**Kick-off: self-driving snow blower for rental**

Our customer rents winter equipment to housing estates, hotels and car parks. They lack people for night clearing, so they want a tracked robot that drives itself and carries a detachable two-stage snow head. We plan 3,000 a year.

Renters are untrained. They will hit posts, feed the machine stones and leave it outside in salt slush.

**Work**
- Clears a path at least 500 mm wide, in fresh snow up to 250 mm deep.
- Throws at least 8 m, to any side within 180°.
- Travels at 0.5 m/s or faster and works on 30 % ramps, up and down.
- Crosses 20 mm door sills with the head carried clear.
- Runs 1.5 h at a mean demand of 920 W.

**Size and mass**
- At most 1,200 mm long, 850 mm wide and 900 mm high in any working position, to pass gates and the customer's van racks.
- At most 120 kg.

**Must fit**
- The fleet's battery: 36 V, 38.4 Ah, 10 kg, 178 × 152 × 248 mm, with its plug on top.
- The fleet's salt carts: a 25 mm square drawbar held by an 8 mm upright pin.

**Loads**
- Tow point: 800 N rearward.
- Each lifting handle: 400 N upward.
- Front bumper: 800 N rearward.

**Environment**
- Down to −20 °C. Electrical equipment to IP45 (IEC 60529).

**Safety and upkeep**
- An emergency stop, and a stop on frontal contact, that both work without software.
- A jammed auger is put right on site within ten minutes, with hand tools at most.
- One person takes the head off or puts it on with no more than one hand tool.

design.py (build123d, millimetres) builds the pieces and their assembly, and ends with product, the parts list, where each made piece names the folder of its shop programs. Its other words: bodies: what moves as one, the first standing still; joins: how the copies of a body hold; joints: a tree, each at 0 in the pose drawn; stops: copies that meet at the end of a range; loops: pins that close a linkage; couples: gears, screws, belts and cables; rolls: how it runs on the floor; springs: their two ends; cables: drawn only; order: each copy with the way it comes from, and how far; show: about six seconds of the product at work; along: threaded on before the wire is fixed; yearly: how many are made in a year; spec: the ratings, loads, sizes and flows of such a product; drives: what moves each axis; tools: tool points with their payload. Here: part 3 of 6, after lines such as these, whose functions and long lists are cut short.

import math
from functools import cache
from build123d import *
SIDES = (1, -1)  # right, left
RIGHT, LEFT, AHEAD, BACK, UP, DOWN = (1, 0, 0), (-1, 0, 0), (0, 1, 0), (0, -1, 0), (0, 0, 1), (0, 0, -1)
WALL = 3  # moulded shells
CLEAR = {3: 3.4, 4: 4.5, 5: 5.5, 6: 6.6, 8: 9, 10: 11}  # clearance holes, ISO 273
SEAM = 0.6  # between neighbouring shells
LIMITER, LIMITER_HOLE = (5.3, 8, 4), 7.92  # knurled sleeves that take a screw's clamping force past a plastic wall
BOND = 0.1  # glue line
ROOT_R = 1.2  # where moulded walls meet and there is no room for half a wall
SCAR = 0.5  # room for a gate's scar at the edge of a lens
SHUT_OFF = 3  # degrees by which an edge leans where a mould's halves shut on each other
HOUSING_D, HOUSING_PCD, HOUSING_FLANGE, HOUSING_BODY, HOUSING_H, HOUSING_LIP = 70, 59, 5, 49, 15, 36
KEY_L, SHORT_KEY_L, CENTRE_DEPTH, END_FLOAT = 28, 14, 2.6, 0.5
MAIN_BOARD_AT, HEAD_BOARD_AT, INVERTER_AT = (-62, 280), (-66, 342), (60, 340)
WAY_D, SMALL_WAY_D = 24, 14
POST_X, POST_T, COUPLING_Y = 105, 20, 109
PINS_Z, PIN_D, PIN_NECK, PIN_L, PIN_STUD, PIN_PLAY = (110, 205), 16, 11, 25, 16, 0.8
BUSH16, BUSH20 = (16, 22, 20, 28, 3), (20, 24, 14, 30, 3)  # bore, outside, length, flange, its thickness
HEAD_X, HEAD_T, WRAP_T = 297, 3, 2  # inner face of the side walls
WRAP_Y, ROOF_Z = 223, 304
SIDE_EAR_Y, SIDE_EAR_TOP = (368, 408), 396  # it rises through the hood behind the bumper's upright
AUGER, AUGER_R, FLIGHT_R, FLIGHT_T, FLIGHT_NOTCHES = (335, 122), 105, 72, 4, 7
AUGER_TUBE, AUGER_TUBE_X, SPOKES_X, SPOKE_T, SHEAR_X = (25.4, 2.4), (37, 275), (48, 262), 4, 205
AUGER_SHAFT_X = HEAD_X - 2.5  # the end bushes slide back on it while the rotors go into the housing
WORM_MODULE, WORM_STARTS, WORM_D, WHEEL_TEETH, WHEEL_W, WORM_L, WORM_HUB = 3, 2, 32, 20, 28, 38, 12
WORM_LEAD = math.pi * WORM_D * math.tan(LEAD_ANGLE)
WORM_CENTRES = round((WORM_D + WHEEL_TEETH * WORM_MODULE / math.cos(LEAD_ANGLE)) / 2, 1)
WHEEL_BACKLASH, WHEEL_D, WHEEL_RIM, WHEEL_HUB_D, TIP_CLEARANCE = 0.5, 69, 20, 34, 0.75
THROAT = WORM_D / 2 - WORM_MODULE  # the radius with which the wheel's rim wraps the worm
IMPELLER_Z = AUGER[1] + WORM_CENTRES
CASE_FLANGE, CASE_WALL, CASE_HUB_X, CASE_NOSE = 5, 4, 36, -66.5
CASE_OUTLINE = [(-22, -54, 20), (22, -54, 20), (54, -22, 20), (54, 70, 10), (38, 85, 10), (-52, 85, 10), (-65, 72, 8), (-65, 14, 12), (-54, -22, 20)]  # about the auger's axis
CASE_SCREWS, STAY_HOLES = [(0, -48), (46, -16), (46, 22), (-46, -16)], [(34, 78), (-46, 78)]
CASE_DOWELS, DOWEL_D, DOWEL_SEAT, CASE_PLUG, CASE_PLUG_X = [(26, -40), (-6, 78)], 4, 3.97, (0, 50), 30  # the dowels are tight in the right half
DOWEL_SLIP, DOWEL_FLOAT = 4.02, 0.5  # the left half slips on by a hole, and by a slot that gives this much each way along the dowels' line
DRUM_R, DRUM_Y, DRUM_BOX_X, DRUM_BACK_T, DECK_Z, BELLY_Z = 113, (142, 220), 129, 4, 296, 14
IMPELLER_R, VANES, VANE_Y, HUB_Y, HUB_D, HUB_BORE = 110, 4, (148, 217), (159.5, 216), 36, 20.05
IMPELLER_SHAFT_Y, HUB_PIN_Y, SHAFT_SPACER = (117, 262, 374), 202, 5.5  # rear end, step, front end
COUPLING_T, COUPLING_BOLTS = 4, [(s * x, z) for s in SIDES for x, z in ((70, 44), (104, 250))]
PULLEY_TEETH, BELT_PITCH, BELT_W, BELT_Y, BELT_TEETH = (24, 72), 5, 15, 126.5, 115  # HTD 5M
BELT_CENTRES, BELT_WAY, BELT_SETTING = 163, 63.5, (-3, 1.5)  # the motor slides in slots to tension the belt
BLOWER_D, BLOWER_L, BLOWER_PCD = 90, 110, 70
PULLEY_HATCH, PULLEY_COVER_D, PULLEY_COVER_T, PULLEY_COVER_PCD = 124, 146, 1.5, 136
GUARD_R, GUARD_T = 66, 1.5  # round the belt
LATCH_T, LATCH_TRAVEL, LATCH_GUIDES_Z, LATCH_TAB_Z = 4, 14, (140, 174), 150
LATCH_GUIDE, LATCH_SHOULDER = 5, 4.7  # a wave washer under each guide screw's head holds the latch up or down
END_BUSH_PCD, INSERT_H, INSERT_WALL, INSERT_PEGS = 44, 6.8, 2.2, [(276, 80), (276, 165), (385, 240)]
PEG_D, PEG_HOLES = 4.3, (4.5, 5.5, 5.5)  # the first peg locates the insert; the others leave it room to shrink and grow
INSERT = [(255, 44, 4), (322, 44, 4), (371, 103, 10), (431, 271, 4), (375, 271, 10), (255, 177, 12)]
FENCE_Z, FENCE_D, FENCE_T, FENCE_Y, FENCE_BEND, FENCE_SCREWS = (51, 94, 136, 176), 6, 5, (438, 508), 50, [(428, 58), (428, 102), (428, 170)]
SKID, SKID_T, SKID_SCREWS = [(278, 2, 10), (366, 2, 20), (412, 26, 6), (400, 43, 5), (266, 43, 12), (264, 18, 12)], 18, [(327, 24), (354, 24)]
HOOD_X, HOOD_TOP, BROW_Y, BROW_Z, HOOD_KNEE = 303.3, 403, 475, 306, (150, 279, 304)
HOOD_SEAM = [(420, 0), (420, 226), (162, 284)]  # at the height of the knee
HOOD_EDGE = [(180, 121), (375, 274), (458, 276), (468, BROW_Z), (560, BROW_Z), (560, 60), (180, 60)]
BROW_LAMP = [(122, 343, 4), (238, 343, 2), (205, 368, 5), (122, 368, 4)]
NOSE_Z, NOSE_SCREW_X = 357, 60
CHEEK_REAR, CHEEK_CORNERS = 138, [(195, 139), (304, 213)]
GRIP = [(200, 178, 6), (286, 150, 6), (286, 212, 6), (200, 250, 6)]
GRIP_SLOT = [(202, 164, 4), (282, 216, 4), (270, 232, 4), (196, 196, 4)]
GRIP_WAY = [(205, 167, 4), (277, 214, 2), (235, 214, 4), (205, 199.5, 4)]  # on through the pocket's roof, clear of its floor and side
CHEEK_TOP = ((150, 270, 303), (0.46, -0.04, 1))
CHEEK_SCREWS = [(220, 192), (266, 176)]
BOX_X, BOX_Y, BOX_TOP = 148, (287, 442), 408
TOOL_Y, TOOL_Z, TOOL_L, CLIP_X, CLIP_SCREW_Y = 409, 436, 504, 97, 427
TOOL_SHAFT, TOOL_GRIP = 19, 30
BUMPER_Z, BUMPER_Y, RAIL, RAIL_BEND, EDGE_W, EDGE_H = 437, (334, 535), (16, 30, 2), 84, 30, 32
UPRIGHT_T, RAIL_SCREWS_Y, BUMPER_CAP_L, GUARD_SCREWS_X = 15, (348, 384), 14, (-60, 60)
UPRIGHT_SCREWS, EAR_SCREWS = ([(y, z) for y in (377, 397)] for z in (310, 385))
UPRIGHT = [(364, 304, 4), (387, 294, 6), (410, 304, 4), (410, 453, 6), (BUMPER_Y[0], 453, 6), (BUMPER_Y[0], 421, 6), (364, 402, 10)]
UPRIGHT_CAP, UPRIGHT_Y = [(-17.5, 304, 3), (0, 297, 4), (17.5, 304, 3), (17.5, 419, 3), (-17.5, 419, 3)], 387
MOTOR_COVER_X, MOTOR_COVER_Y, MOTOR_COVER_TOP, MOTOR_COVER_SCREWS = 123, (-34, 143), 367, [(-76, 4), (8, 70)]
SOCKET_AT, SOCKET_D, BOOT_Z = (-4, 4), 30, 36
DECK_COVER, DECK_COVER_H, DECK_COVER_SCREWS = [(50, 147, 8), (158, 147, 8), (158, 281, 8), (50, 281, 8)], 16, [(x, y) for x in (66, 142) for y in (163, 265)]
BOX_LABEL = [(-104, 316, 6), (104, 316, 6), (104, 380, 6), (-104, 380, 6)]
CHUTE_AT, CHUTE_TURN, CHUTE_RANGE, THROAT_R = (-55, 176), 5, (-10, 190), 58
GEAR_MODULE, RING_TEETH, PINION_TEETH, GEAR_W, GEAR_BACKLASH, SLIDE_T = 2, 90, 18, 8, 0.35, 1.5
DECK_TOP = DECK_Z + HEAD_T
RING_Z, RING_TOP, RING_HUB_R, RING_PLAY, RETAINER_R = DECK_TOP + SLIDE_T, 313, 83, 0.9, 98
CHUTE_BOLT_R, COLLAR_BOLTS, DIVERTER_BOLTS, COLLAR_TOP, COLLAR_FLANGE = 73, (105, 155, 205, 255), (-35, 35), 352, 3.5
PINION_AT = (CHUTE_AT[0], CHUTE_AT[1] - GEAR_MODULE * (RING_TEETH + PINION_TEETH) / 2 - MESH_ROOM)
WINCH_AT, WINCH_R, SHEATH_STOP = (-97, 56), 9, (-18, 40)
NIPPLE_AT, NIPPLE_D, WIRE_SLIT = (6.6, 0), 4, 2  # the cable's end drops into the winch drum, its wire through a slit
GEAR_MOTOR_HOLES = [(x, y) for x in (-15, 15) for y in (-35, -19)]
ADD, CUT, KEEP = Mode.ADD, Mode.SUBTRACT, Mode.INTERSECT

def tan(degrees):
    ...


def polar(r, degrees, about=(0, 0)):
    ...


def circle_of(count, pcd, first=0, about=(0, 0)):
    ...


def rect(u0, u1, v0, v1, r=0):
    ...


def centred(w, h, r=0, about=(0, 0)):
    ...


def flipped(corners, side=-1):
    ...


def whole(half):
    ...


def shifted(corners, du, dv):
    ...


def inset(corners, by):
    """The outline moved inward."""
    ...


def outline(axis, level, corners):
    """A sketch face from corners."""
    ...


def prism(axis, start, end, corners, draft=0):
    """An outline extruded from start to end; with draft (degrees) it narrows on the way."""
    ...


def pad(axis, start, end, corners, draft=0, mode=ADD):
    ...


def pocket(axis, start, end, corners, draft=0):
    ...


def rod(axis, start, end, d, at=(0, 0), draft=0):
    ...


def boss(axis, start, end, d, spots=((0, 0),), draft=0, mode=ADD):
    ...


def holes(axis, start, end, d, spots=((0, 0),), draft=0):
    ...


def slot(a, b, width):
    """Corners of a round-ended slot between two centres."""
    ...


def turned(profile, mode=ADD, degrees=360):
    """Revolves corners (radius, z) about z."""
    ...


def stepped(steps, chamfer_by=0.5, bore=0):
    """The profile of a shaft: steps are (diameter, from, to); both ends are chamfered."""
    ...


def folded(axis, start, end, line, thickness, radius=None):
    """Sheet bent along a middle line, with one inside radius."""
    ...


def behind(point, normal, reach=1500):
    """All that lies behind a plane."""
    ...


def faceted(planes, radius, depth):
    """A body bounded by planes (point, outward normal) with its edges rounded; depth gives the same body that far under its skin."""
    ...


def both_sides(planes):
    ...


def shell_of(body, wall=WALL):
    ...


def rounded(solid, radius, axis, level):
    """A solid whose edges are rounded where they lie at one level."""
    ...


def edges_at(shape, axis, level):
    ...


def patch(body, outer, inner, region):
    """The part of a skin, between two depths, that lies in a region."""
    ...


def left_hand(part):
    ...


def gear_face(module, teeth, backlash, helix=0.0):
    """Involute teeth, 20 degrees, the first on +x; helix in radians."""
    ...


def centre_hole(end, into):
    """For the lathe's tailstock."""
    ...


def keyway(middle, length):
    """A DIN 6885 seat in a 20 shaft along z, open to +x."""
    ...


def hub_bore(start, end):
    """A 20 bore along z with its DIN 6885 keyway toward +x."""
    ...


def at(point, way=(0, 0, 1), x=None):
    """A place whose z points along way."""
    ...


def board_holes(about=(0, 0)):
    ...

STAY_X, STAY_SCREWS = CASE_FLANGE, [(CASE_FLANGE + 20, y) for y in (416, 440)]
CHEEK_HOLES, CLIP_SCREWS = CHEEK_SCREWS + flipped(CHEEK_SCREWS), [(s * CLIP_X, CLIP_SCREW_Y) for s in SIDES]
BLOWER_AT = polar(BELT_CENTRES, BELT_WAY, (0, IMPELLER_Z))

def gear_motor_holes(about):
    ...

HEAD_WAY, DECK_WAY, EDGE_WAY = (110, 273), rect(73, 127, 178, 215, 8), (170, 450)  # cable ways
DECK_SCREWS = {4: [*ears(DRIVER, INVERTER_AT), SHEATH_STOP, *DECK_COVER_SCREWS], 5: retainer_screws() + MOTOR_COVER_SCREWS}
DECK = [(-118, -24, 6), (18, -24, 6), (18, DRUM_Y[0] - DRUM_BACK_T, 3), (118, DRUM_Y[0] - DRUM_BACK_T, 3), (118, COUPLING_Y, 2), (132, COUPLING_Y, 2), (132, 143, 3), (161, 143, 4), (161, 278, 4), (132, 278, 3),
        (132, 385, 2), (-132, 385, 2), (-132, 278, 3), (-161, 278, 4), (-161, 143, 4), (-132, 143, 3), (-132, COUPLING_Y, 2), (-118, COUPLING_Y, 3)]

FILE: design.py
def make_deck():
    through = ("z", DECK_Z, DECK_TOP)
    with BuildPart() as throat:
        boss(*through, 2 * THROAT_R, [CHUTE_AT])
        pad(*through, rect(-200, 100, *DRUM_Y), mode=KEEP)
    with BuildPart() as deck:
        pad(*through, DECK)
        add(throat.part, mode=CUT)
        holes(*through, 14, [PINION_AT, WINCH_AT])
        pocket(*through, DECK_WAY)
        holes(*through, SOCKET_D + 0.5, [SOCKET_AT])
        holes(*through, CLEAR[4], gear_motor_holes(PINION_AT) + gear_motor_holes(WINCH_AT))
        for d, spots in DECK_SCREWS.items():
            holes(*through, CLEAR[d], spots)
        holes(*through, 3, board_holes(HEAD_BOARD_AT))
    return deck.part


def make_deck_bush():
    with BuildPart() as bush:
        pad("z", DECK_Z, DECK_TOP, inset(DECK_WAY, BOND))
        pad("z", DECK_TOP, DECK_TOP + 1, inset(DECK_WAY, -1.2))
        pocket("z", DECK_Z, DECK_TOP + 1, inset(DECK_WAY, 1))
    return bush.part


def blower_screws():
    """Three of the motor's four holes lie above the deck, where a driver reaches them once the belt is on."""
    return circle_of(4, BLOWER_PCD, 0, BLOWER_AT)[:3]


def pulley_cover_screws():
    return circle_of(3, PULLEY_COVER_PCD, 270, (0, IMPELLER_Z))


LATCH_GUIDES = [(s * POST_X, z) for s in SIDES for z in LATCH_GUIDES_Z]


def make_coupling_plate():
    through, x, (bx, bz) = ("y", COUPLING_Y, COUPLING_Y + COUPLING_T), DRUM_BOX_X - 0.5, BLOWER_AT
    top = DECK_Z - 0.5
    with BuildPart() as plate:
        pad(*through, [(-x, 24, 4), (x, 24, 4), (x, top, 2), (bx + 44, top, 2), (bx + 44, bz + 44, 34), (bx - 44, bz + 44, 6), (bx - 44, top, 2), (-x, top, 2)])
        holes(*through, PULLEY_HATCH, [(0, IMPELLER_Z)])
        holes(*through, 4, pulley_cover_screws())
        for middle, width in ((BLOWER_AT, 48.6), *((p, CLEAR[6]) for p in blower_screws())):
            pocket(*through, slot(*(polar(by, BELT_WAY, middle) for by in BELT_SETTING), width))
        holes(*through, CLEAR[8], COUPLING_BOLTS)
        holes(*through, WAY_D, [HEAD_WAY])
        holes(*through, PIN_D + PIN_PLAY, [(s * POST_X, z) for s in SIDES for z in PINS_Z])
        holes(*through, 4, LATCH_GUIDES)
    return plate.part


def make_pulley_cover():
    through = ("y", COUPLING_Y - PULLEY_COVER_T, COUPLING_Y)
    with BuildPart() as cover:
        boss(*through, PULLEY_COVER_D, [(0, IMPELLER_Z)])
        holes(*through, CLEAR[4], pulley_cover_screws())
    return cover.part


def make_latch():
    """Two keyholes that drop into the necks of the coupling pins, and a tab for the thumb."""
    through, low, high = ("y", -LATCH_T / 2, LATCH_T / 2), PINS_Z[0] - LATCH_TRAVEL - 15, PINS_Z[1] + 13
    with BuildPart() as latch:
        pad(*through, [(-14, low, 4), (14, low, 4), (14, LATCH_TAB_Z, 3), (44, LATCH_TAB_Z, 4), (44, LATCH_TAB_Z + 16, 4), (14, LATCH_TAB_Z + 16, 3), (14, high, 4), (-14, high, 4)])
        for z in PINS_Z:
            pocket(*through, slot((0, z - LATCH_TRAVEL), (0, z + 0.5), PIN_NECK + PIN_PLAY))
            holes(*through, PIN_D + 2 * PIN_PLAY, [(0, z - LATCH_TRAVEL)])
        for z in LATCH_GUIDES_Z:
            pocket(*through, slot((0, z - LATCH_TRAVEL + 0.3), (0, z - 0.3), LATCH_GUIDE + 0.6))
    return latch.part


def make_shoulder_screw():
    with BuildPart() as screw:
        turned(stepped([(4, -LATCH_SHOULDER - COUPLING_T + 0.2, -LATCH_SHOULDER), (LATCH_GUIDE, -LATCH_SHOULDER, 0), (9, 0, 4)]))
        pocket("z", 2, 4, circle_of(6, 2.9))
    return screw.part


# Augers, about z; the right half has left-hand flights, so that both feed the middle

def make_auger_shaft():
    with BuildPart() as shaft:
        turned(stepped([(20, -AUGER_SHAFT_X, AUGER_SHAFT_X)], 1))
        keyway(0, KEY_L)
        holes("x", -11, 11, 6.1, [(0, s * SHEAR_X) for s in SIDES])
    return shaft.part


def make_auger_tube():
    with BuildPart() as tube:
        turned(rect(AUGER_TUBE[0] / 2 - AUGER_TUBE[1], AUGER_TUBE[0] / 2, *AUGER_TUBE_X))
        holes("x", -20, 20, 6, [(0, SHEAR_X)])
    return tube.part


SPOKE_EDGE = 8  # degrees from the arm's middle; this edge of the middle spoke lies along the flight's back


def make_auger_spoke():
    arm = [(20, -23, 20), (FLIGHT_R - 6, -15, 10), (FLIGHT_R + 4, -22, 4), (AUGER_R - 3, -22, 3), (*polar(AUGER_R - 2, SPOKE_EDGE), 3), (*polar(FLIGHT_R - 10, SPOKE_EDGE + 0.4), 10), (20, 23, 20)]
    with BuildPart() as spoke:
        pad("z", 0, SPOKE_T, arm + [(-x, -y, r) for x, y, r in arm])
        holes("z", 0, SPOKE_T, AUGER_TUBE[0] + 0.2)
    return spoke.part


FLIGHT_LAP = 2.7  # from a spoke's face to the middle of the flight's end
FLIGHT_RISE = SPOKES_X[1] - SPOKES_X[0] - SPOKE_T - 2 * FLIGHT_LAP  # in half a turn


def spoke_places(hand):
    """At both ends of the flights, and a quarter turn on in their middle."""
    turn = 90 - SPOKE_EDGE - 0.3 - (SPOKE_T / 2 + FLIGHT_LAP) * 180 / FLIGHT_RISE
    middle = Pos(0, 0, (sum(SPOKES_X) + SPOKE_T) / 2) * Rot(0, 0, hand * turn) * Rot(90 - 90 * hand, 0, 0) * Pos(0, 0, -SPOKE_T / 2)
    return [Pos(0, 0, SPOKES_X[0]), middle, Pos(0, 0, SPOKES_X[1])]


def flight_section(angle, hand, radii, below, above):
    """A radial section of the ribbon; below and above count its thickness from its middle."""
    z = SPOKES_X[0] + SPOKE_T + FLIGHT_LAP + FLIGHT_RISE * angle / 180
    thick = lambda r: FLIGHT_T * math.hypot(1, FLIGHT_RISE / math.pi / r)
    slope = (thick(AUGER_R) - thick(FLIGHT_R)) / (AUGER_R - FLIGHT_R)
    corners = [(radii[0], below), (radii[1], below), (radii[1], above), (radii[0], above)]
    return Wire.make_polygon([(*polar(r, hand * angle), z + f * (thick(FLIGHT_R) + slope * (r - FLIGHT_R))) for r, f in corners])


def make_flight(hand):
    with BuildPart() as flight:
        add(Solid.make_loft([flight_section(angle, hand, (FLIGHT_R, AUGER_R), -0.5, 0.5) for angle in range(0, 181, 15)]))
        tooth = [(AUGER_R - 6.5, 0, 1), (AUGER_R + 2, 0), (AUGER_R + 2, hand * 20)]
        add([Rot(0, 0, hand * 180 * (k + 0.8) / (FLIGHT_NOTCHES + 1)) * prism("z", 0, HEAD_X, tooth) for k in range(FLIGHT_NOTCHES)], mode=CUT)
    return flight.part


def make_right_flight():
    return make_flight(-1)


def make_left_flight():
    return make_flight(1)


SHEAR_PIN_D, SHEAR_PIN_L, SHEAR_HEAD, SHEAR_NECK = 5.9, 32, (11, 2.5), 4.3  # parts at about 70 N m, before a flight or the worm wheel suffers
SHEAR_GROOVES, COTTER_Z = [(-23.6, -22.1), (-3.5, -2)], -AUGER_TUBE[0] - 1


def make_shear_pin():
    """A slip fit that its cotter keeps, changed by hand. Two grooves lie where the tube meets the shaft."""
    r, neck, (head, high) = SHEAR_PIN_D / 2, SHEAR_NECK / 2, SHEAR_HEAD
    (a, b), (c, d) = SHEAR_GROOVES
    with BuildPart() as pin:
        turned([(0, -SHEAR_PIN_L), (r, -SHEAR_PIN_L), (r, a), (neck, a), (neck, b), (r, b), (r, c), (neck, c), (neck, d), (r, d), (r, 0), (head / 2, 0), (head / 2, high), (0, high)])
        holes("x", -4, 4, 1.5, [(0, COTTER_Z)])
    return pin.part


def make_cotter():
    corners = [(0, 0, -10), (0, 0, 13), (0, 7, 13), (0, 7, 8), (0, 2.4, 4.5), (0, 4.4, 0), (0, 2.4, -4.5), (0, 5, -9)]
    with BuildPart() as cotter:
        swept(corners, 2.5, Face(Wire.make_circle(0.6, Plane(corners[0]))))
    return cotter.part


END_FLANGE = 6
END_BUSH, END_BUSH_BORE = [(56, 0, END_FLANGE), (30, END_FLANGE, HEAD_X - AUGER_TUBE_X[1] - 3)], 20.1


def make_end_bush():
    with BuildPart() as bush:
        turned(stepped(END_BUSH, 0.5, END_BUSH_BORE))
        holes("z", 0, END_FLANGE, 5, circle_of(3, END_BUSH_PCD))
    return bush.part


# Worm gear case, about the auger's axis. Two dowels locate its halves, the joint takes flange sealant, and it is filled with fluid grease through a plug

WORM_Y = (-WORM_L / 2 - WORM_HUB, WORM_L / 2)
THRUST = (16.1, 29, 4)  # a needle bearing between two washers takes the worm's push to the rear
WORM_SEATS_Y = (WORM_Y[0] - THRUST[2] - BUSH16[4], WORM_Y[1] + END_FLOAT + BUSH16[4])
WHEEL_SEAT_X = WHEEL_W / 2 + 0.3 + BUSH20[4]
SEAL16, SEAL20 = (16, BUSH16[1], 4), (20, 30, 7)  # the worm's seal lies in one bore with its bushes
SEAL16_Y, SEAL20_X = WORM_SEATS_Y[0] - 21, CASE_HUB_X - SEAL20[2]
SEAT_STOCK, SEAT_END, SEAT_RELIEF = 0.4, WORM_SEATS_Y[1] + 17.5, 5

TUNNEL = at((0, 0, WORM_CENTRES), (0, 1, 0), (1, 0, 0))


def case_room(stock=0):
    """The inside, with the half seats of the worm's bushes and seal, and a relief for the cutter at their blind end."""
    r, (rear, front), relief, end = BUSH16[1] / 2 - stock, WORM_SEATS_Y, BUSH16[1] / 2 + 0.5, SEAT_END + SEAT_RELIEF
    with BuildPart() as tunnel:
        turned([(0, -70), (r, -70), (r, rear - 0.2), (14, rear), (21, rear + 0.4, 3), (21, front - 0.4, 3), (14, front), (r, front + 0.2), (r, SEAT_END), (relief, SEAT_END + 0.1),
                (relief, end, 0.5), (3, end + 0.5), (0, end + 0.5)])
    with BuildPart() as room:
        add(TUNNEL * tunnel.part)
        boss("x", -1, WHEEL_SEAT_X, 76, draft=3)
    return room.part


def cored_hub():
    return rod("x", 0, CASE_HUB_X, BUSH20[1] - 0.8, draft=2)


def case_half(machined=True):
    r, (rear, front), end = BUSH16[1] / 2 + CASE_WALL, WORM_SEATS_Y, SEAT_END + SEAT_RELIEF + CASE_WALL
    with BuildPart() as tunnel:
        turned([(3, CASE_NOSE), (r, CASE_NOSE + 0.5), (r, rear - 4.5), (21 + CASE_WALL, rear - 4, 6), (21 + CASE_WALL, front + 4, 6), (r, front + 4.5), (r, end, 3), (3, end + 0.5), (0, end + 0.5), (0, CASE_NOSE)])
    with BuildPart() as half:
        pad("x", 0, CASE_FLANGE, CASE_OUTLINE, 2)
        add(TUNNEL * tunnel.part)
        boss("x", 0, WHEEL_SEAT_X + CASE_WALL, 76 + 2 * CASE_WALL, draft=3)
        boss("x", 0, CASE_HUB_X, 38, draft=2)
        boss("x", 0, CASE_PLUG_X, 17, [CASE_PLUG], 2)
        add([behind((0, 0, 0), (1, 0, 0)), case_room(0 if machined else SEAT_STOCK)], mode=CUT)
        holes("x", 0, CASE_FLANGE, CLEAR[5], CASE_SCREWS + STAY_HOLES, -4)
        if machined:
            holes("x", 0, CASE_HUB_X, BUSH20[1])
            holes("x", SEAL20_X, CASE_HUB_X, SEAL20[1])
            holes("x", 10, CASE_PLUG_X, 8, [CASE_PLUG])
        else:
            add(cored_hub(), mode=CUT)
    return half.part


def make_right_gear_case():
    with BuildPart() as half:
        add(case_half())
        holes("x", 0, CASE_FLANGE, DOWEL_SEAT, CASE_DOWELS)
    return half.part


def dowel_slot():
    """The centres of its two ends."""
    near, far = (Vector(*p) for p in CASE_DOWELS)
    return [tuple(far + (far - near).normalized() * s * DOWEL_FLOAT)[:2] for s in SIDES]


def make_left_gear_case():
    with BuildPart() as half:
        add(case_half())
        holes("x", 0, CASE_FLANGE, DOWEL_SLIP, CASE_DOWELS[:1])
        pocket("x", 0, CASE_FLANGE, slot(*dowel_slot(), DOWEL_SLIP))
    return left_hand(half.part)


def worm_groove():
    """Corners (radius, z) of the groove between two threads."""
    pitch, flank = WORM_LEAD / WORM_STARTS, tan(20)
    return [(WORM_D / 2 + up, s * (pitch / 4 + up * flank)) for s, up in ((-1, -1.25 * WORM_MODULE), (-1, WORM_MODULE + 1), (1, WORM_MODULE + 1), (1, -1.25 * WORM_MODULE))]


WORM, WORM_PIN_Y = [(24, WORM_Y[0], -WORM_L / 2), (WORM_D + 2 * WORM_MODULE, -WORM_L / 2, WORM_Y[1])], WORM_Y[0] + 5


def make_worm():
    path = Wire([Edge.make_helix(WORM_LEAD, WORM_LEAD, WORM_D / 2, lefthand=True)])
    groove = Solid.sweep(outline("y", 0, worm_groove()), path, is_frenet=True)
    with BuildPart() as worm:
        turned(stepped(WORM, 0.5, 16))
        for k in range(-2, 2):
            for start in range(WORM_STARTS):
                add(Pos(0, 0, k * WORM_LEAD) * Rot(0, 0, 90 + 180 * start) * groove, mode=CUT)
        holes("x", -13, 13, 4, [(0, WORM_PIN_Y)])
    return worm.part


def wheel_flank(z, side, steps=6):
    """Points, from root to tip, of the flank that the worm's thread generates in the wheel's plane z."""
    screw, pitch_r = WORM_LEAD / math.tau, WORM_LEAD * WHEEL_TEETH / WORM_STARTS / math.tau
    tip, points = math.sqrt((WORM_D / 2 + WORM_MODULE) ** 2 - z ** 2), []
    for k in range(steps + 1):
        v = tip + (THROAT - 1.5 - tip) * k / steps
        r = math.hypot(v, z)
        along = side * (WORM_LEAD / WORM_STARTS / 4 + WHEEL_BACKLASH / 2 - (r - WORM_D / 2) * tan(20)) - screw * math.atan2(z, v)
        slope = screw * z / r ** 2 - side * tan(20) * v / r
        contact = (WORM_CENTRES - v - pitch_r) / slope
        points.append(Vector(WORM_CENTRES - v, contact, z).rotate(Axis.Z, math.degrees((along - contact) / pitch_r)))
    return points


def wheel_root(z, steps=4):
    """Points of the round root between two flanks."""
    one, other = (wheel_flank(z, side)[0] for side in SIDES)
    root_r = WORM_CENTRES - math.sqrt((WORM_D / 2 + WORM_MODULE + TIP_CLEARANCE) ** 2 - z ** 2)
    root = Vector(*polar(root_r, math.degrees(math.atan2((one + other).Y, (one + other).X))), z)
    return Edge.make_three_point_arc(one, root, other).positions([k / steps for k in range(steps + 1)])


def wheel_gap(z):
    """The section of a tooth gap on +x."""
    one, other = (wheel_flank(z, side) for side in SIDES)
    curves = [Edge.make_spline(points, parameters=list(range(len(points)))) for points in (one[::-1], wheel_root(z), other)]
    return Wire([*curves, Edge.make_line(other[-1], one[-1])])


def make_worm_wheel():
    hub, half, rim = WHEEL_HUB_D / 2, WHEEL_W / 2, WHEEL_RIM / 2
    gap = Solid.make_loft([wheel_gap((rim + 0.2) * k / 3) for k in range(-3, 4)])
    with BuildPart() as wheel:
        turned([(0, -half), (hub, -half), (hub, -rim), (WHEEL_D / 2, -rim), (WHEEL_D / 2, rim), (hub, rim), (hub, half), (0, half)])
        turned(centred(2 * THROAT, 2 * THROAT, THROAT, (WORM_CENTRES, 0)), CUT)
        for first in (0, 1):
            add([Rot(0, 0, 360 * (k + 0.5) / WHEEL_TEETH) * gap for k in range(first, WHEEL_TEETH, 2)], mode=CUT)
        hub_bore(-WHEEL_W, WHEEL_W)
    return wheel.part


def make_case_stay():
    """A plate that holds the case to the roof against the augers' torque."""
    foot, ((front, z), (rear, _)) = ROOF_Z - WRAP_T / 2 - HEAD_T / 2, shifted(STAY_HOLES, *AUGER)
    (x, y0), (_, y1) = STAY_SCREWS
    with BuildPart() as stay:
        folded("y", rear - 20, y1 + 20, [(STAY_X + HEAD_T / 2, 170), (STAY_X + HEAD_T / 2, foot), (x + 11, foot)], HEAD_T)
        pad("x", 0, 50, [(rear - 10, z - 6, 4), (front + 12, z - 6, 4), (y1 + 11, 284, 10), (y1 + 11, 310), (y0 - 11, 310), (y0 - 11, 284, 10), (rear - 10, z + 8, 4)], mode=KEEP)
        holes("x", 0, 10, CLEAR[5], shifted(STAY_HOLES, *AUGER))
        holes("z", foot - 2, foot + 2, CLEAR[6], STAY_SCREWS)
    return stay.part


# Impeller, about z, which lies along y of the robot

PULLEY_Y, PULLEY_TAP = (BELT_Y - 10, BELT_Y + 10), 14
IMPELLER_SHAFT = [(20, IMPELLER_SHAFT_Y[0], IMPELLER_SHAFT_Y[1] - 10), (16, *IMPELLER_SHAFT_Y[1:])]  # a taper eases the step


def make_impeller_shaft():
    rear, _, front = IMPELLER_SHAFT_Y
    with BuildPart() as shaft:
        turned(stepped(IMPELLER_SHAFT, 1))
        centre_hole(front, -1)
        keyway(BELT_Y + 1, SHORT_KEY_L)
        holes("z", rear, rear + PULLEY_TAP, 5)
        holes("x", -11, 11, 6, [(0, HUB_PIN_Y)])
        holes("x", -11, 11, 4, [(0, AUGER[0] + WORM_PIN_Y)])
    return shaft.part


def make_impeller_hub():
    with BuildPart() as hub:
        turned(stepped([(HUB_D, *HUB_Y)], 1, HUB_BORE))
        holes("x", -HUB_D, HUB_D, 6, [(0, HUB_PIN_Y)])
    return hub.part


def make_impeller_disc():
    with BuildPart() as disc:
        turned(rect(HOUSING_D / 2 + 3, IMPELLER_R, VANE_Y[0] - HEAD_T, VANE_Y[0]))
    return disc.part


def make_vane():
    with BuildPart() as vane:
        folded("z", *VANE_Y, [(HUB_D / 2, 0), (78, 0), polar(IMPELLER_R - 1, 7)], HEAD_T)
        pocket("y", -2, 2, rect(0, HOUSING_D / 2 + 4, VANE_Y[0] - 5, HUB_Y[0], 3))
    return vane.part


def pulley_r(teeth):
    return teeth * BELT_PITCH / math.tau - 0.57


def pulley(teeth):
    boss("z", PULLEY_Y[0] + 1.5, PULLEY_Y[1] - 1.5, 2 * pulley_r(teeth))
    holes("z", *PULLEY_Y, 3.1, circle_of(teeth, 2 * pulley_r(teeth) - 1.1))


def make_large_pulley():
    with BuildPart() as large:
        pulley(PULLEY_TEETH[1])
        boss("z", *PULLEY_Y, 34)
        holes("z", *PULLEY_Y, 26, circle_of(6, 70))
        hub_bore(*PULLEY_Y)
    return large.part


def make_small_pulley():
    with BuildPart() as small:
        pulley(PULLEY_TEETH[0])
        for y in (PULLEY_Y[0], PULLEY_Y[1] - 1.5):
            boss("z", y, y + 1.5, 44)
        add(flatted(14, 13, *PULLEY_Y), mode=CUT)
        holes("x", 0, 20, 5, [(0, BELT_Y)])
    return small.part


def flatted(d, across, start, end):
    """A shaft along z with a flat toward +x."""
    return rod("z", start, end, d).split(Plane.YZ.offset(across - d / 2), Keep.BOTTOM)


BELT_LEAN = math.degrees(math.acos((PULLEY_TEETH[1] - PULLEY_TEETH[0]) * BELT_PITCH / math.tau / BELT_CENTRES))


def make_belt():
    through, low = ("y", BELT_Y - BELT_W / 2, BELT_Y + BELT_W / 2), (0, IMPELLER_Z)
    with BuildPart() as belt:
        for grow, mode in ((1.7, ADD), (0, CUT)):
            r0, r1 = (pulley_r(n) + grow for n in PULLEY_TEETH)
            strands = [polar(r1, BELT_WAY + BELT_LEAN, low), polar(r0, BELT_WAY + BELT_LEAN, BLOWER_AT), polar(r0, BELT_WAY - BELT_LEAN, BLOWER_AT), polar(r1, BELT_WAY - BELT_LEAN, low)]
            add([prism(*through, strands), rod(*through, 2 * r0, BLOWER_AT), rod(*through, 2 * r1, low)], mode=mode)
    return belt.part


def make_belt_guard():
    """A strip round the large pulley whose legs follow the belt up to the deck."""
    half = (180 - BELT_LEAN) / 2
    corners = [polar(GUARD_R / math.cos(math.radians(half)), BELT_WAY + 180 + s * half, (0, IMPELLER_Z)) for s in SIDES]
    tips = [(x + (DECK_Z - 1 - z) / tan(BELT_WAY + s * (90 - BELT_LEAN)), DECK_Z - 1) for s, (x, z) in zip(SIDES, corners)]
    with BuildPart() as guard:
        folded("y", COUPLING_Y + 10, DRUM_Y[0] - DRUM_BACK_T, [tips[0], *corners, tips[1]], GUARD_T, GUARD_R - 4)
    return guard.part


def make_blower_motor():
    with BuildPart() as motor:
        turned(stepped([(BLOWER_D, COUPLING_Y - BLOWER_L, COUPLING_Y), (48, COUPLING_Y, COUPLING_Y + 3)], 1))
        add([Rot(0, 0, 15 * k) * prism("z", COUPLING_Y - BLOWER_L + 12, COUPLING_Y - 16, rect(BLOWER_D / 2 - 4, BLOWER_D, -2.5, 2.5)) for k in range(24)], mode=CUT)
        holes("z", COUPLING_Y - BLOWER_L + 4, COUPLING_Y + 3, 14.2)
        holes("z", COUPLING_Y - BLOWER_L + 18, COUPLING_Y - 18, 51)
        holes("z", COUPLING_Y, COUPLING_Y - 12, 6, circle_of(4, BLOWER_PCD))
    return motor.part


def make_blower_rotor():
    with BuildPart() as rotor:
        turned(stepped([(14, COUPLING_Y - BLOWER_L + 5, COUPLING_Y - BLOWER_L + 19), (50, COUPLING_Y - BLOWER_L + 19, COUPLING_Y - 19), (14, COUPLING_Y - 19, PULLEY_Y[0])]))
        add(flatted(14, 13, PULLEY_Y[0] - 1, PULLEY_Y[1]))
    return rotor.part


# Fence, skids and bumper

FENCE_X = HEAD_X - FENCE_T - FENCE_D / 2


def swept(corners, radius, section):
    """A section, given across y at the first corner, led along a path with round bends."""
    with BuildLine() as path:
        FilletPolyline(*corners, radius=radius)
    sweep(section, path.line)


def hoop(x, y0, y1):
    return [(x, y0, 0), (x, y1, 0), (-x, y1, 0), (-x, y0, 0)]


def make_fence_rod():
    with BuildPart() as fence:
        swept(hoop(FENCE_X, *FENCE_Y), FENCE_BEND, Face(Wire.make_circle(FENCE_D / 2, Plane((FENCE_X, FENCE_Y[0], 0), z_dir=(0, 1, 0)))))
    return fence.part


def make_fence_strip():
    with BuildPart() as strip:
        pad("x", 0, FENCE_T, rect(418, 455, FENCE_Z[0] - 8, FENCE_Z[-1] + 8, 5))
        holes("x", 0, FENCE_T, 5, FENCE_SCREWS)
    return strip.part


SIDE_X = HEAD_X + HEAD_T


@cache
def skid_body(depth):
    with BuildPart() as skid:
        pad("x", SIDE_X - 5, SIDE_X + SKID_T - depth, inset(SKID, depth - 5 * tan(2)), 2)
        holes("x", SIDE_X + 4 - depth, SIDE_X + SKID_T + 1, 15 + 2 * depth, SKID_SCREWS, -2)
        pocket("x", SIDE_X + 7 - depth, SIDE_X + SKID_T + 1, inset(rect(280, 306, 17, 29, 2), -depth), -2)
    return skid.part


def make_right_skid():
    with BuildPart() as skid:
        shell_of(skid_body, 4)
        fillet(edges_at(skid, "x", SIDE_X + SKID_T - 4), ROOT_R)
        add(behind((SIDE_X, 0, 0), (1, 0, 0)), mode=CUT)
        holes("x", SIDE_X - 1, SIDE_X + 5, CLEAR[6], SKID_SCREWS)
    return skid.part


def make_left_skid():
    return left_hand(make_right_skid())


def insert_body(depth, corners=INSERT):
    return prism("x", SIDE_X - 1, SIDE_X + INSERT_H - depth, inset(corners, depth * 1.1 - tan(20)), 20)


def make_right_insert():
    roof = SIDE_X + INSERT_H - INSERT_WALL
    with BuildPart() as room:
        add(insert_body(INSERT_WALL, [(y, z, max(r, 6)) for y, z, r in INSERT]))
        fillet(edges_at(room, "x", roof), INSERT_WALL / 2)
        holes("x", roof, HEAD_X, PEG_D, INSERT_PEGS)
        fillet(edges_at(room, "x", roof).filter_by(lambda edge: edge.is_closed), INSERT_WALL / 4)
    with BuildPart() as insert:
        add(insert_body(0))
        add([room.part, behind((SIDE_X, 0, 0), (1, 0, 0))], mode=CUT)
        boss("x", SIDE_X, HEAD_X, PEG_D, INSERT_PEGS)
        holes("x", HEAD_X, SIDE_X + 2, 2, INSERT_PEGS)
    return insert.part


def make_left_insert():
    return left_hand(make_right_insert())


UPRIGHT_X = SIDE_X + LIMITER[2]
RIVET_NUT_HOLE, RIVET_NUT_HEAD = 7, 0.6
RAIL_X, RAIL_Y = UPRIGHT_X + UPRIGHT_T + RIVET_NUT_HEAD + RAIL[0] / 2, BUMPER_Y[1] - EDGE_W - RAIL[0] / 2


def make_upright():
    with BuildPart() as upright:
        pad("x", 0, UPRIGHT_T, UPRIGHT)
        holes("x", 0, UPRIGHT_T, CLEAR[5], [*UPRIGHT_SCREWS, *[(y, BUMPER_Z) for y in RAIL_SCREWS_Y]])
        holes("x", 0, UPRIGHT_T, LIMITER[1], EAR_SCREWS)
    return upright.part


def upright_cap_body(depth):
    return prism("z", -1, 5.2 - depth, inset(UPRIGHT_CAP, depth - tan(8)), 8)


def make_upright_cap():
    with BuildPart() as cap:
        shell_of(upright_cap_body, 2)
        add(behind((0, 0, 0), (0, 0, 1)), mode=CUT)
    return cap.part


def make_rivet_nut():
    with BuildPart() as nut:
        turned([(2.8, RIVET_NUT_HEAD), (3.95, RIVET_NUT_HEAD), (3.95, 0), (3.45, 0), (3.45, -11.5), (3.05, -11.9), (2.5, -11.9), (2.5, -6.4), (2.8, -6.4)])
    return nut.part


def make_bumper_rail():
    w, h, wall = RAIL
    section = outline("y", BUMPER_Y[0], centred(w, h, 3, (RAIL_X, 0))).cut(outline("y", BUMPER_Y[0], centred(w - 2 * wall, h - 2 * wall, 1, (RAIL_X, 0))))
    with BuildPart() as rail:
        swept(hoop(RAIL_X, BUMPER_Y[0], RAIL_Y), RAIL_BEND, section)
        for s in SIDES:
            holes("x", s * (RAIL_X - w), s * RAIL_X, RIVET_NUT_HOLE, [(y, 0) for y in RAIL_SCREWS_Y])
        holes("y", RAIL_Y - w, RAIL_Y, RIVET_NUT_HOLE, [(x, 0) for x in GUARD_SCREWS_X])
    return rail.part


def edge_section():
    x = RAIL_X + RAIL[0] / 2
    return [(x, -EDGE_H / 2, 2), (x + EDGE_W, -EDGE_H / 2, 15), (x + EDGE_W, EDGE_H / 2, 15), (x, EDGE_H / 2, 2)]


def make_safety_edge():
    start = BUMPER_Y[0] + BUMPER_CAP_L + SEAM
    with BuildPart() as edge:
        swept(hoop(RAIL_X, start, RAIL_Y), RAIL_BEND, outline("y", start, edge_section()))
    return edge.part


def bumper_cap_room():
    corners = [(x, z, max(r, 1.8)) for x, z, r in inset(edge_section(), 2.2)]
    return rounded(prism("y", BUMPER_Y[0] + BUMPER_CAP_L, BUMPER_Y[0], corners, 1), 1.1, "y", BUMPER_Y[0])


def make_bumper_cap():
    """It ends the safety edge, and its end plate closes the rail."""
    x, body = RAIL_X - RAIL[0] / 2, inset(edge_section(), BOND)
    with BuildPart() as cap:
        pad("y", BUMPER_Y[0], BUMPER_Y[0] + BUMPER_CAP_L, body, 1)
        pad("y", BUMPER_Y[0], BUMPER_Y[0] - 2, [(x, body[0][1], 3), *body[1:3], (x, body[3][1], 3)], 1)
        add(bumper_cap_room(), mode=CUT)
    return cap.part


GUARD_Y = RAIL_Y - RAIL[0] / 2 - RIVET_NUT_HEAD - 2  # its rear face


def make_bumper_guard():
    y = GUARD_Y + 1
    with BuildPart() as guard:
        folded("x", -156, 156, [(y, BUMPER_Z + 10), (y, HOOD_TOP + 5), (y - 22, HOOD_TOP + 5)], 2)
        holes("y", y - 1, y + 1, CLEAR[5], [(x, BUMPER_Z) for x in GUARD_SCREWS_X])
    return guard.part


# Head covers

HOOD_DRAFT = 0.6
BROW = at((0, BROW_Y, NOSE_Z), (0, 1, tan(1)), (-1, 0, 0))


@cache
def hood_body(depth):
    planes = both_sides([((HOOD_X, 0, 330), (1, 0, tan(HOOD_DRAFT))), ((HOOD_KNEE[0], 0, HOOD_TOP), (0.28, 0, 1)), (HOOD_KNEE, (0.352, -0.825, 1))])
    planes += [((0, BROW_Y, NOSE_Z), (0, 1, tan(1))), ((0, 0, HOOD_TOP), (0, 0, 1)), ((0, *HOOD_KNEE[1:]), (0, -0.55, 1)), ((0, BROW_Y, HOOD_TOP - 8), (0, 0.5, 1)), ((0, 0, 120), (0, 0, -1))]
    return faceted(planes, 6, depth)


def hood_seam(gap):
    """What lies behind the seam between the hood and the cheeks."""
    return prism("z", 0, 420, inset(whole(HOOD_SEAM), -gap - HOOD_KNEE[2] * tan(SHUT_OFF)), SHUT_OFF)


def hood_rim():
    return [prism("x", -400, 400, HOOD_EDGE), hood_seam(0)]


def brow_lamp_region(side, grow):
    return prism("y", BROW_Y - 4, BROW_Y + 20, inset(flipped(BROW_LAMP, side), -grow))


def hood_openings():
    """Over the controller, for the leads that reach it, and for the lead of the safety edge."""
    return [prism("z", 300, 420, rect(-132, 132, 298, 434, 6), -2), prism("z", 296, 340, rect(70, 128, 270, 310), -SHUT_OFF), rod("z", 380, 410, 6, EDGE_WAY, -2)]


def ear_notches():
    return [prism("z", 318, 380, flipped(rect(HEAD_X - 0.6, HOOD_X + 7, SIDE_EAR_Y[0] - 1.5, SIDE_EAR_Y[1] + 1.5, 1), s), -SHUT_OFF) for s in SIDES]


def make_hood():
    with BuildPart() as hood:
        shell_of(hood_body)
        add([*hood_rim(), *(brow_lamp_region(s, 0) for s in SIDES)], mode=CUT)
        add(hood_openings() + ear_notches(), mode=CUT)
        holes("x", -320, 320, LIMITER_HOLE, UPRIGHT_SCREWS)
        holes("y", BROW_Y - 6, BROW_Y + 6, CLEAR[4], [(s * NOSE_SCREW_X, NOSE_Z) for s in SIDES])
        holes("y", BROW_Y - 6, BROW_Y + 6, 16, [(0, NOSE_Z)])
    return hood.part


def make_right_brow_lens():
    with BuildPart() as lens:
        patch(hood_body, 0, WALL, brow_lamp_region(1, -BOND))
        add(behind((0, 0, BROW_LAMP[0][1] + BOND + SCAR), UP), mode=CUT)
    return lens.part


def make_left_brow_lens():
    return left_hand(make_right_brow_lens())


NOSE_H, NOSE_HALF, NOSE_GATE_W = 23, 35, 6


@cache
def nose_body(depth):
    planes = [*both_sides([((86, 0, 0), (0.7, 0, 1))]), ((0, NOSE_HALF, 0), (0, 1, 0.45)), ((0, -NOSE_HALF, 0), (0, -1, 0.45)), ((0, 0, NOSE_H), (0, 0, 1)), ((0, 0, -10), (0, 0, -1))]
    return faceted(planes, 4, depth)


def make_camera_nose():
    spots = [(s * NOSE_SCREW_X, 0) for s in SIDES]
    with BuildPart() as posts:
        boss("z", 0, NOSE_H, 8, spots, -1)
        add(nose_body(1.2), mode=KEEP)
        holes("z", 0, 12, 3.3, spots, 0.6)
    with BuildPart() as nose:
        shell_of(nose_body, 2.5)
        add(behind((0, 0, 0), (0, 0, 1)), mode=CUT)
        add(posts.part)
        pad("z", 0, 2, centred(NOSE_GATE_W + 2, 2, 0.5, (0, 1 - NOSE_HALF)), 1)  # a land for the gate, on the underside
        pocket("z", NOSE_H - 4, NOSE_H + 1, slot((-32, 0), (32, 0), 24.6))
    return nose.part


def grip_pocket(depth):
    floor = WRAP_Y - WRAP_T / 2 - WALL + depth
    return rounded(prism("y", floor, 120, inset(GRIP, -depth), -3), WALL / 2 + depth, "y", floor)


@cache
def cheek_body(depth):
    (x0, y0), (x1, y1) = CHEEK_CORNERS
    planes = [((HOOD_X + 1.6, 255, 0), (1, -tan(1), 0)), ((x0, y0, 0), (y1 - y0, x0 - x1, 0)), ((0, CHEEK_REAR, 0), (0, -1, 0)), CHEEK_TOP,
              ((0, 255, 7), (0, -tan(0.8), -1)), ((0, 320, 0), (0, 1, 0)), ((100, 0, 0), (-1, 0, 0))]
    with BuildPart() as cheek:
        add(faceted(planes, 6, depth))
        add(grip_pocket(depth), mode=CUT)
        if depth == WALL:
            fillet(cheek.edges(Select.NEW), WALL / 2)
    return cheek.part


def cheek_rim():
    """Ahead of the cheek, toward the drum, and under the belly plate."""
    seam = behind((0, 0, 0), (0, -1, 0)).cut(hood_seam(-SEAM))
    inner = prism("y", 340, 100, [(0, -20), (400, -20), (400, BELLY_Z + 3), (137, BELLY_Z + 3), (137, DECK_Z - 3.5), (165, DECK_Z - 3.5), (165, 400), (0, 400)], 0.7)
    ledge = prism("z", 286, 400, [(100, 141.5), (152, 141.5), (164, 200), (165, 320), (100, 320)])  # no feather edge under the deck
    return [seam, inner, ledge, prism("x", 250, 400, [(252, 0), (252, 179), (330, 240), (330, 0)])]


def grip_slot():
    return [prism("z", 205, 330, GRIP_SLOT, -1).split(Plane(CHEEK_TOP[0], z_dir=CHEEK_TOP[1]).offset(-2 * WALL)).fuse(prism("z", 205, 330, GRIP_WAY, -1))]


def make_right_cheek():
    with BuildPart() as cheek:
        shell_of(cheek_body)
        add(cheek_rim(), mode=CUT)
        add(grip_slot(), mode=CUT)
        holes("y", WRAP_Y - 8, WRAP_Y, CLEAR[4], CHEEK_SCREWS)
    return cheek.part


def make_left_cheek():
    return left_hand(make_right_cheek())


@cache
def box_body(depth):
    planes = [*both_sides([((BOX_X, 0, 312), (1, 0, 0.1)), ((BOX_X - 24, 304, 360), (0.7, -0.5, 1)), ((BOX_X - 12, BOX_Y[0], 308), (1, -1, 0.3))]), ((0, BOX_Y[0], 308), (0, -1, 0.32)), ((0, 304, 360), (0, -0.54, 1)),
              ((0, 0, BOX_TOP), (0, 0, 1)), ((0, BOX_Y[1], 395), (0, 1, 0.3)), ((0, 0, 290), (0, 0, -1))]
    return faceted(planes, 5, depth)


def box_rim():
    return [behind((0, HOOD_KNEE[1], HOOD_KNEE[2] + 0.2), (0, -0.55, 1))]


def make_controller_cover():
    with BuildPart() as panel:
        patch(box_body, -1, 0.7, prism("z", 350, 420, BOX_LABEL, -1))
    with BuildPart() as cover:
        shell_of(box_body)
        add([*box_rim(), panel.part], mode=CUT)
        holes("z", BOX_TOP - WALL, BOX_TOP, CLEAR[5], CLIP_SCREWS)
    return cover.part


def make_tool_clip():
    """Drawn about the tool's axis: two springy jaws with a lead-in, on a foot."""
    half, base, foot = TOOL_SHAFT / 2, BOX_TOP - TOOL_Z, CLIP_SCREW_Y - TOOL_Y
    jaw = [(half + 2.5, -half - 3), (half + 2.5, half + 5, 1), (half + 0.5, half + 5), (half - 0.6, half + 1.2), (half, half), (half, -half)]
    with BuildPart() as clip:
        pad("x", 0, 11, [(-half - 2.5, base), (foot + 7, base), (foot + 7, base + 3), (half + 2.5, base + 3, 1), *whole(jaw)], 0.6)
        pocket("x", 0, 11, rect(-half + 0.5, half - 0.5, base + 3, -half - 3, 1), -0.6)
        mirror(about=Plane.YZ)
        holes("z", base, base + 3, CLEAR[5], [(0, foot)])
    return clip.part


@cache
def tool_body(depth):
    """The clean-out tool lies along x, smooth toward +y and hollow toward -y."""
    half, end = TOOL_SHAFT / 2, TOOL_L / 2
    with BuildPart() as tool:
        for x0, x1, wide, high in ((50 - end, end - 100, half, half), (end - 116, end, TOOL_GRIP / 2, half + 4)):
            sides = [((0, -half, s * wide), (0, tan(1), s)) for s in SIDES] + [((x0, -half, 0), (-1, 0.3, 0)), ((x1, -half, 0), (1, 0.05, 0))]
            add(faceted([*sides, ((0, high, 0), (0, 1, 0)), ((0, -half - 15, 0), (0, -1, 0))], wide - 2, depth))
    return tool.part


def make_clean_out_tool():
    rim, end = -TOOL_SHAFT / 2, TOOL_L / 2
    with BuildPart() as tool:
        add(tool_body(0))
        pad("y", rim, rim + WALL, [(-end, -14, 6), (22 - end, -32, 6), (72 - end, -32, 6), (94 - end, -12), (94 - end, 12), (72 - end, 32, 6), (22 - end, 32, 6), (-end, 14, 6)])
        add([tool_body(WALL), behind((0, rim, 0), (0, 1, 0))], mode=CUT)
        pad("y", TOOL_SHAFT / 2 - 2, rim + 4, rect(70 - end, end - 122, -0.9, 0.9), 1)
    return tool.part


@cache
def motor_cover_body(depth):
    x, (rear, front), top = MOTOR_COVER_X, MOTOR_COVER_Y, MOTOR_COVER_TOP
    planes = [*both_sides([((x, 0, DECK_TOP), (1, 0, tan(0.8))), ((x, 0, 343), (1, 0, 0.8))]), ((0, 0, top), (0, 0, 1)), ((0, rear, 300), (0, -1, 0.05)),
              ((0, rear, 336), (0, -1, 0.9)), ((0, front, 300), (0, 1, 0.03)), ((0, 0, 240), (0, 0, -1))]
    with BuildPart() as cover:
        add(faceted(planes, 6, depth))
        holes("z", 230, 380, 2 * (RETAINER_R + 1 + depth), [CHUTE_AT], -1)
        if depth == WALL:
            fillet(cover.edges(Select.NEW), WALL / 3)
    return cover.part


def motor_cover_rim():
    under = prism("x", -200, 200, [(-80, 200), (-80, 300), (-26, 300), (10, 270), (COUPLING_Y - 4, 270), (COUPLING_Y - 2, DECK_TOP + 0.3), (200, DECK_TOP + 0.3), (200, 200)])
    return [under, rod("z", RING_TOP + 1, 200, 2 * RETAINER_R + 16, CHUTE_AT, -SHUT_OFF)]


# With the head on its pins, the base's lead plugs in from above; the plug cover opens on it and on the winch cable
PLUG_HATCH, WINCH_HATCH, SHEATH_WAY = rect(SOCKET_AT[0] - 22, SOCKET_AT[0] + 22, -45, SOCKET_AT[1] + 21, 4), centred(56, 30, 4, (-62, 30)), centred(22, 24, 4, (0, 43))
PLUG_COVER = [(-95, -12, 5), (-31, -12, 3), (-31, -21, 3), (23, -21, 3), (23, 29, 3), (-29, 29, 3), (-29, 49, 5), (-95, 49, 5)]


def plug_hatch():
    return prism("z", DECK_TOP + BOOT_Z - 15, 380, PLUG_HATCH, -1)


def make_motor_cover():
    with BuildPart() as cover:
        shell_of(motor_cover_body)
        add([*motor_cover_rim(), plug_hatch()], mode=CUT)
        through = ("z", MOTOR_COVER_TOP - WALL - 1, MOTOR_COVER_TOP + 1)
        holes(*through, CLEAR[5], MOTOR_COVER_SCREWS)
        pocket(*through, WINCH_HATCH)
        pocket(*through, SHEATH_WAY)
    return cover.part


def make_plug_cover():
    with BuildPart() as cover:
        patch(motor_cover_body, -2, 0, prism("z", 340, 380, PLUG_COVER, 1))
        holes("z", MOTOR_COVER_TOP, MOTOR_COVER_TOP + 2, CLEAR[5], MOTOR_COVER_SCREWS[:1])
    return cover.part


def deck_cover_body(depth):
    with BuildPart() as cover:
        pad("z", DECK_TOP - 1, DECK_TOP + DECK_COVER_H - depth, inset(DECK_COVER, depth - tan(10)), 10)
        holes("z", DECK_TOP + 2.5 - depth, DECK_TOP + DECK_COVER_H + 1, 9.5 + 2 * depth, DECK_COVER_SCREWS, -2)
    return cover.part


def deck_cover_rim():
    """Under the cover, and where the leads leave it for the controller."""
    return [behind((0, 0, DECK_TOP), UP), prism("z", DECK_TOP - 1, DECK_TOP + 10, rect(74, 126, 272, 290), 2)]


def make_deck_cover():
    with BuildPart() as cover:
        shell_of(deck_cover_body, 2.5)
        fillet(edges_at(cover, "z", DECK_TOP + DECK_COVER_H - 2.5), ROOT_R)
        add(deck_cover_rim(), mode=CUT)
        holes("z", DECK_TOP, DECK_TOP + 3, CLEAR[4], DECK_COVER_SCREWS)
    return cover.part


def make_head_socket():
    r = SOCKET_D / 2
    with BuildPart() as socket:
        turned([(0, -16), (r, -16), (r, 0), (r + 4, 0), (r + 4, 3), (r, 3), (r, 17), (r - 2, 17), (r - 2, 5), (0, 5)])
        pad("z", 5, 17, rect(r - 3.5, r - 1, -1, 1))  # the key
    return socket.part


def make_head_plug():
    """Its leads leave through a boot to the rear."""
    r = SOCKET_D / 2
    with BuildPart() as plug:
        turned([(0, 5), (r - 2, 5), (r - 2, 17), (r, 17), (r, 4), (r + 4, 4, 1), (r + 4, 22, 1), (r, 22), (r, BOOT_Z + 13, 5), (0, BOOT_Z + 13)])
        pocket("z", 5, 17, rect(r - 3.6, r - 1, -1.1, 1.1))
        add([Rot(0, 0, 30 * k) * prism("z", 6, 22, rect(r + 3, r + 5, -1.5, 1.5)) for k in range(12)], mode=CUT)
        boss("y", 0, -r - 7, 22, [(0, BOOT_Z)])
    return plug.part


# Chute drive and winch

def make_gear_motor():
    """Worm gear motor 58 x 40: its face on z = 0, the motor toward -y."""
    with BuildPart() as motor:
        pad("z", -33, 0, rect(-20, 20, -40, 18, 3))
        boss("z", 0, 1, 13)
        boss("y", -40, -92, 31.5, [(0, -16.5)])
        holes("z", -31, 1, 8.1)
        holes("z", 0, -6, 4, GEAR_MOTOR_HOLES)
    return motor.part


def make_gear_motor_shaft():
    with BuildPart() as shaft:
        boss("z", -30, 3, 8)
        add(flatted(8, 7, 3, 15))
    return shaft.part


D_BORE, PINION_HUB = 8.1, (16, 2)  # the flat carries the torque, retaining compound holds the piece on its shaft

def make_pinion():
    with BuildPart() as pinion:
        extrude(gear_face(GEAR_MODULE, PINION_TEETH, GEAR_BACKLASH), GEAR_W, dir=(0, 0, 1))
        boss("z", GEAR_W, GEAR_W + PINION_HUB[1], PINION_HUB[0])
        add(flatted(D_BORE, D_BORE - 1, 0, GEAR_W + PINION_HUB[1]), mode=CUT)
    return pinion.part


WINCH_Z = 6.5
WINCH_DRUM = [(24, 0, 2), (2 * WINCH_R - 1.5, 2, 5), (24, 5, 7.5)]


def make_winch_drum():
    with BuildPart() as drum:
        turned(stepped(WINCH_DRUM, 0.3))
        add(flatted(D_BORE, D_BORE - 1, 0, 8), mode=CUT)
        holes("z", 0, 8, NIPPLE_D, [NIPPLE_AT])
        pocket("z", *WINCH_DRUM[-1][1:], rect(NIPPLE_AT[0], WINCH_DRUM[-1][0], -WIRE_SLIT / 2, WIRE_SLIT / 2))
    return drum.part


def angle_bracket(width, foot, high):
    """2 mm sheet: a foot along x with a screw hole at the origin, and an upright at its +x end."""
    folded("y", -width / 2, width / 2, [(-7, 1), (foot - 1, 1), (foot - 1, high)], 2)
    holes("z", 0, 2, CLEAR[4])


SHEATH_FOOT, SHEATH_Z = 13, 13
ADJUSTER_X, ADJUSTER_THREAD, ADJUSTER_L, ADJUSTER_SEAT = SHEATH_FOOT + 5.5, 14, 22, 16  # its tip, and lengths back from there


def make_sheath_stop():
    """An open fork: two nuts clamp the cable's adjuster in it, and set the slack."""
    with BuildPart() as stop:
        angle_bracket(22, SHEATH_FOOT, SHEATH_Z + 7)
        pocket("x", SHEATH_FOOT - 2, SHEATH_FOOT, slot((0, SHEATH_Z), (0, SHEATH_Z + 12), CLEAR[6]))
    return stop.part


def make_adjuster():
    with BuildPart() as adjuster:
        turned(stepped([(6, 0, ADJUSTER_THREAD), (8, ADJUSTER_THREAD, ADJUSTER_L)], 0.4, 2.2))
        holes("z", ADJUSTER_SEAT, ADJUSTER_L, 5.2)
    return adjuster.part


def make_nipple():
    with BuildPart() as nipple:
        turned(stepped([(NIPPLE_D - 0.1, 0, WINCH_DRUM[-1][2])], 0.3))
    return nipple.part


def make_slide_ring():
    with BuildPart() as ring:
        turned(rect(THROAT_R, RETAINER_R - WALL - 0.25, 0, SLIDE_T))
    return ring.part


def chute_bolts(angles=COLLAR_BOLTS + DIVERTER_BOLTS):
    return [polar(CHUTE_BOLT_R, a) for a in angles]


def make_ring_gear():
    top = RING_Z + GEAR_W
    with BuildPart() as ring:
        extrude(Pos(0, 0, RING_Z) * gear_face(GEAR_MODULE, RING_TEETH, GEAR_BACKLASH), GEAR_W, dir=(0, 0, 1))
        boss("z", top, RING_TOP, 2 * RING_HUB_R, draft=1)
        turned([(THROAT_R + 3.2, RING_Z), (85.2, RING_Z), (85, top - WALL, ROOT_R), (RING_HUB_R - WALL, top - WALL), (RING_HUB_R - WALL - 0.2, RING_TOP - WALL, ROOT_R),
                (THROAT_R + 3.4, RING_TOP - WALL, ROOT_R)], CUT)
        holes("z", RING_Z, RING_TOP, 2 * THROAT_R, draft=-1)
        boss("z", RING_TOP - 1, RING_Z + 2, 11.5, chute_bolts(), 1)
        holes("z", RING_Z, RING_TOP, 6, chute_bolts())
    return ring.part
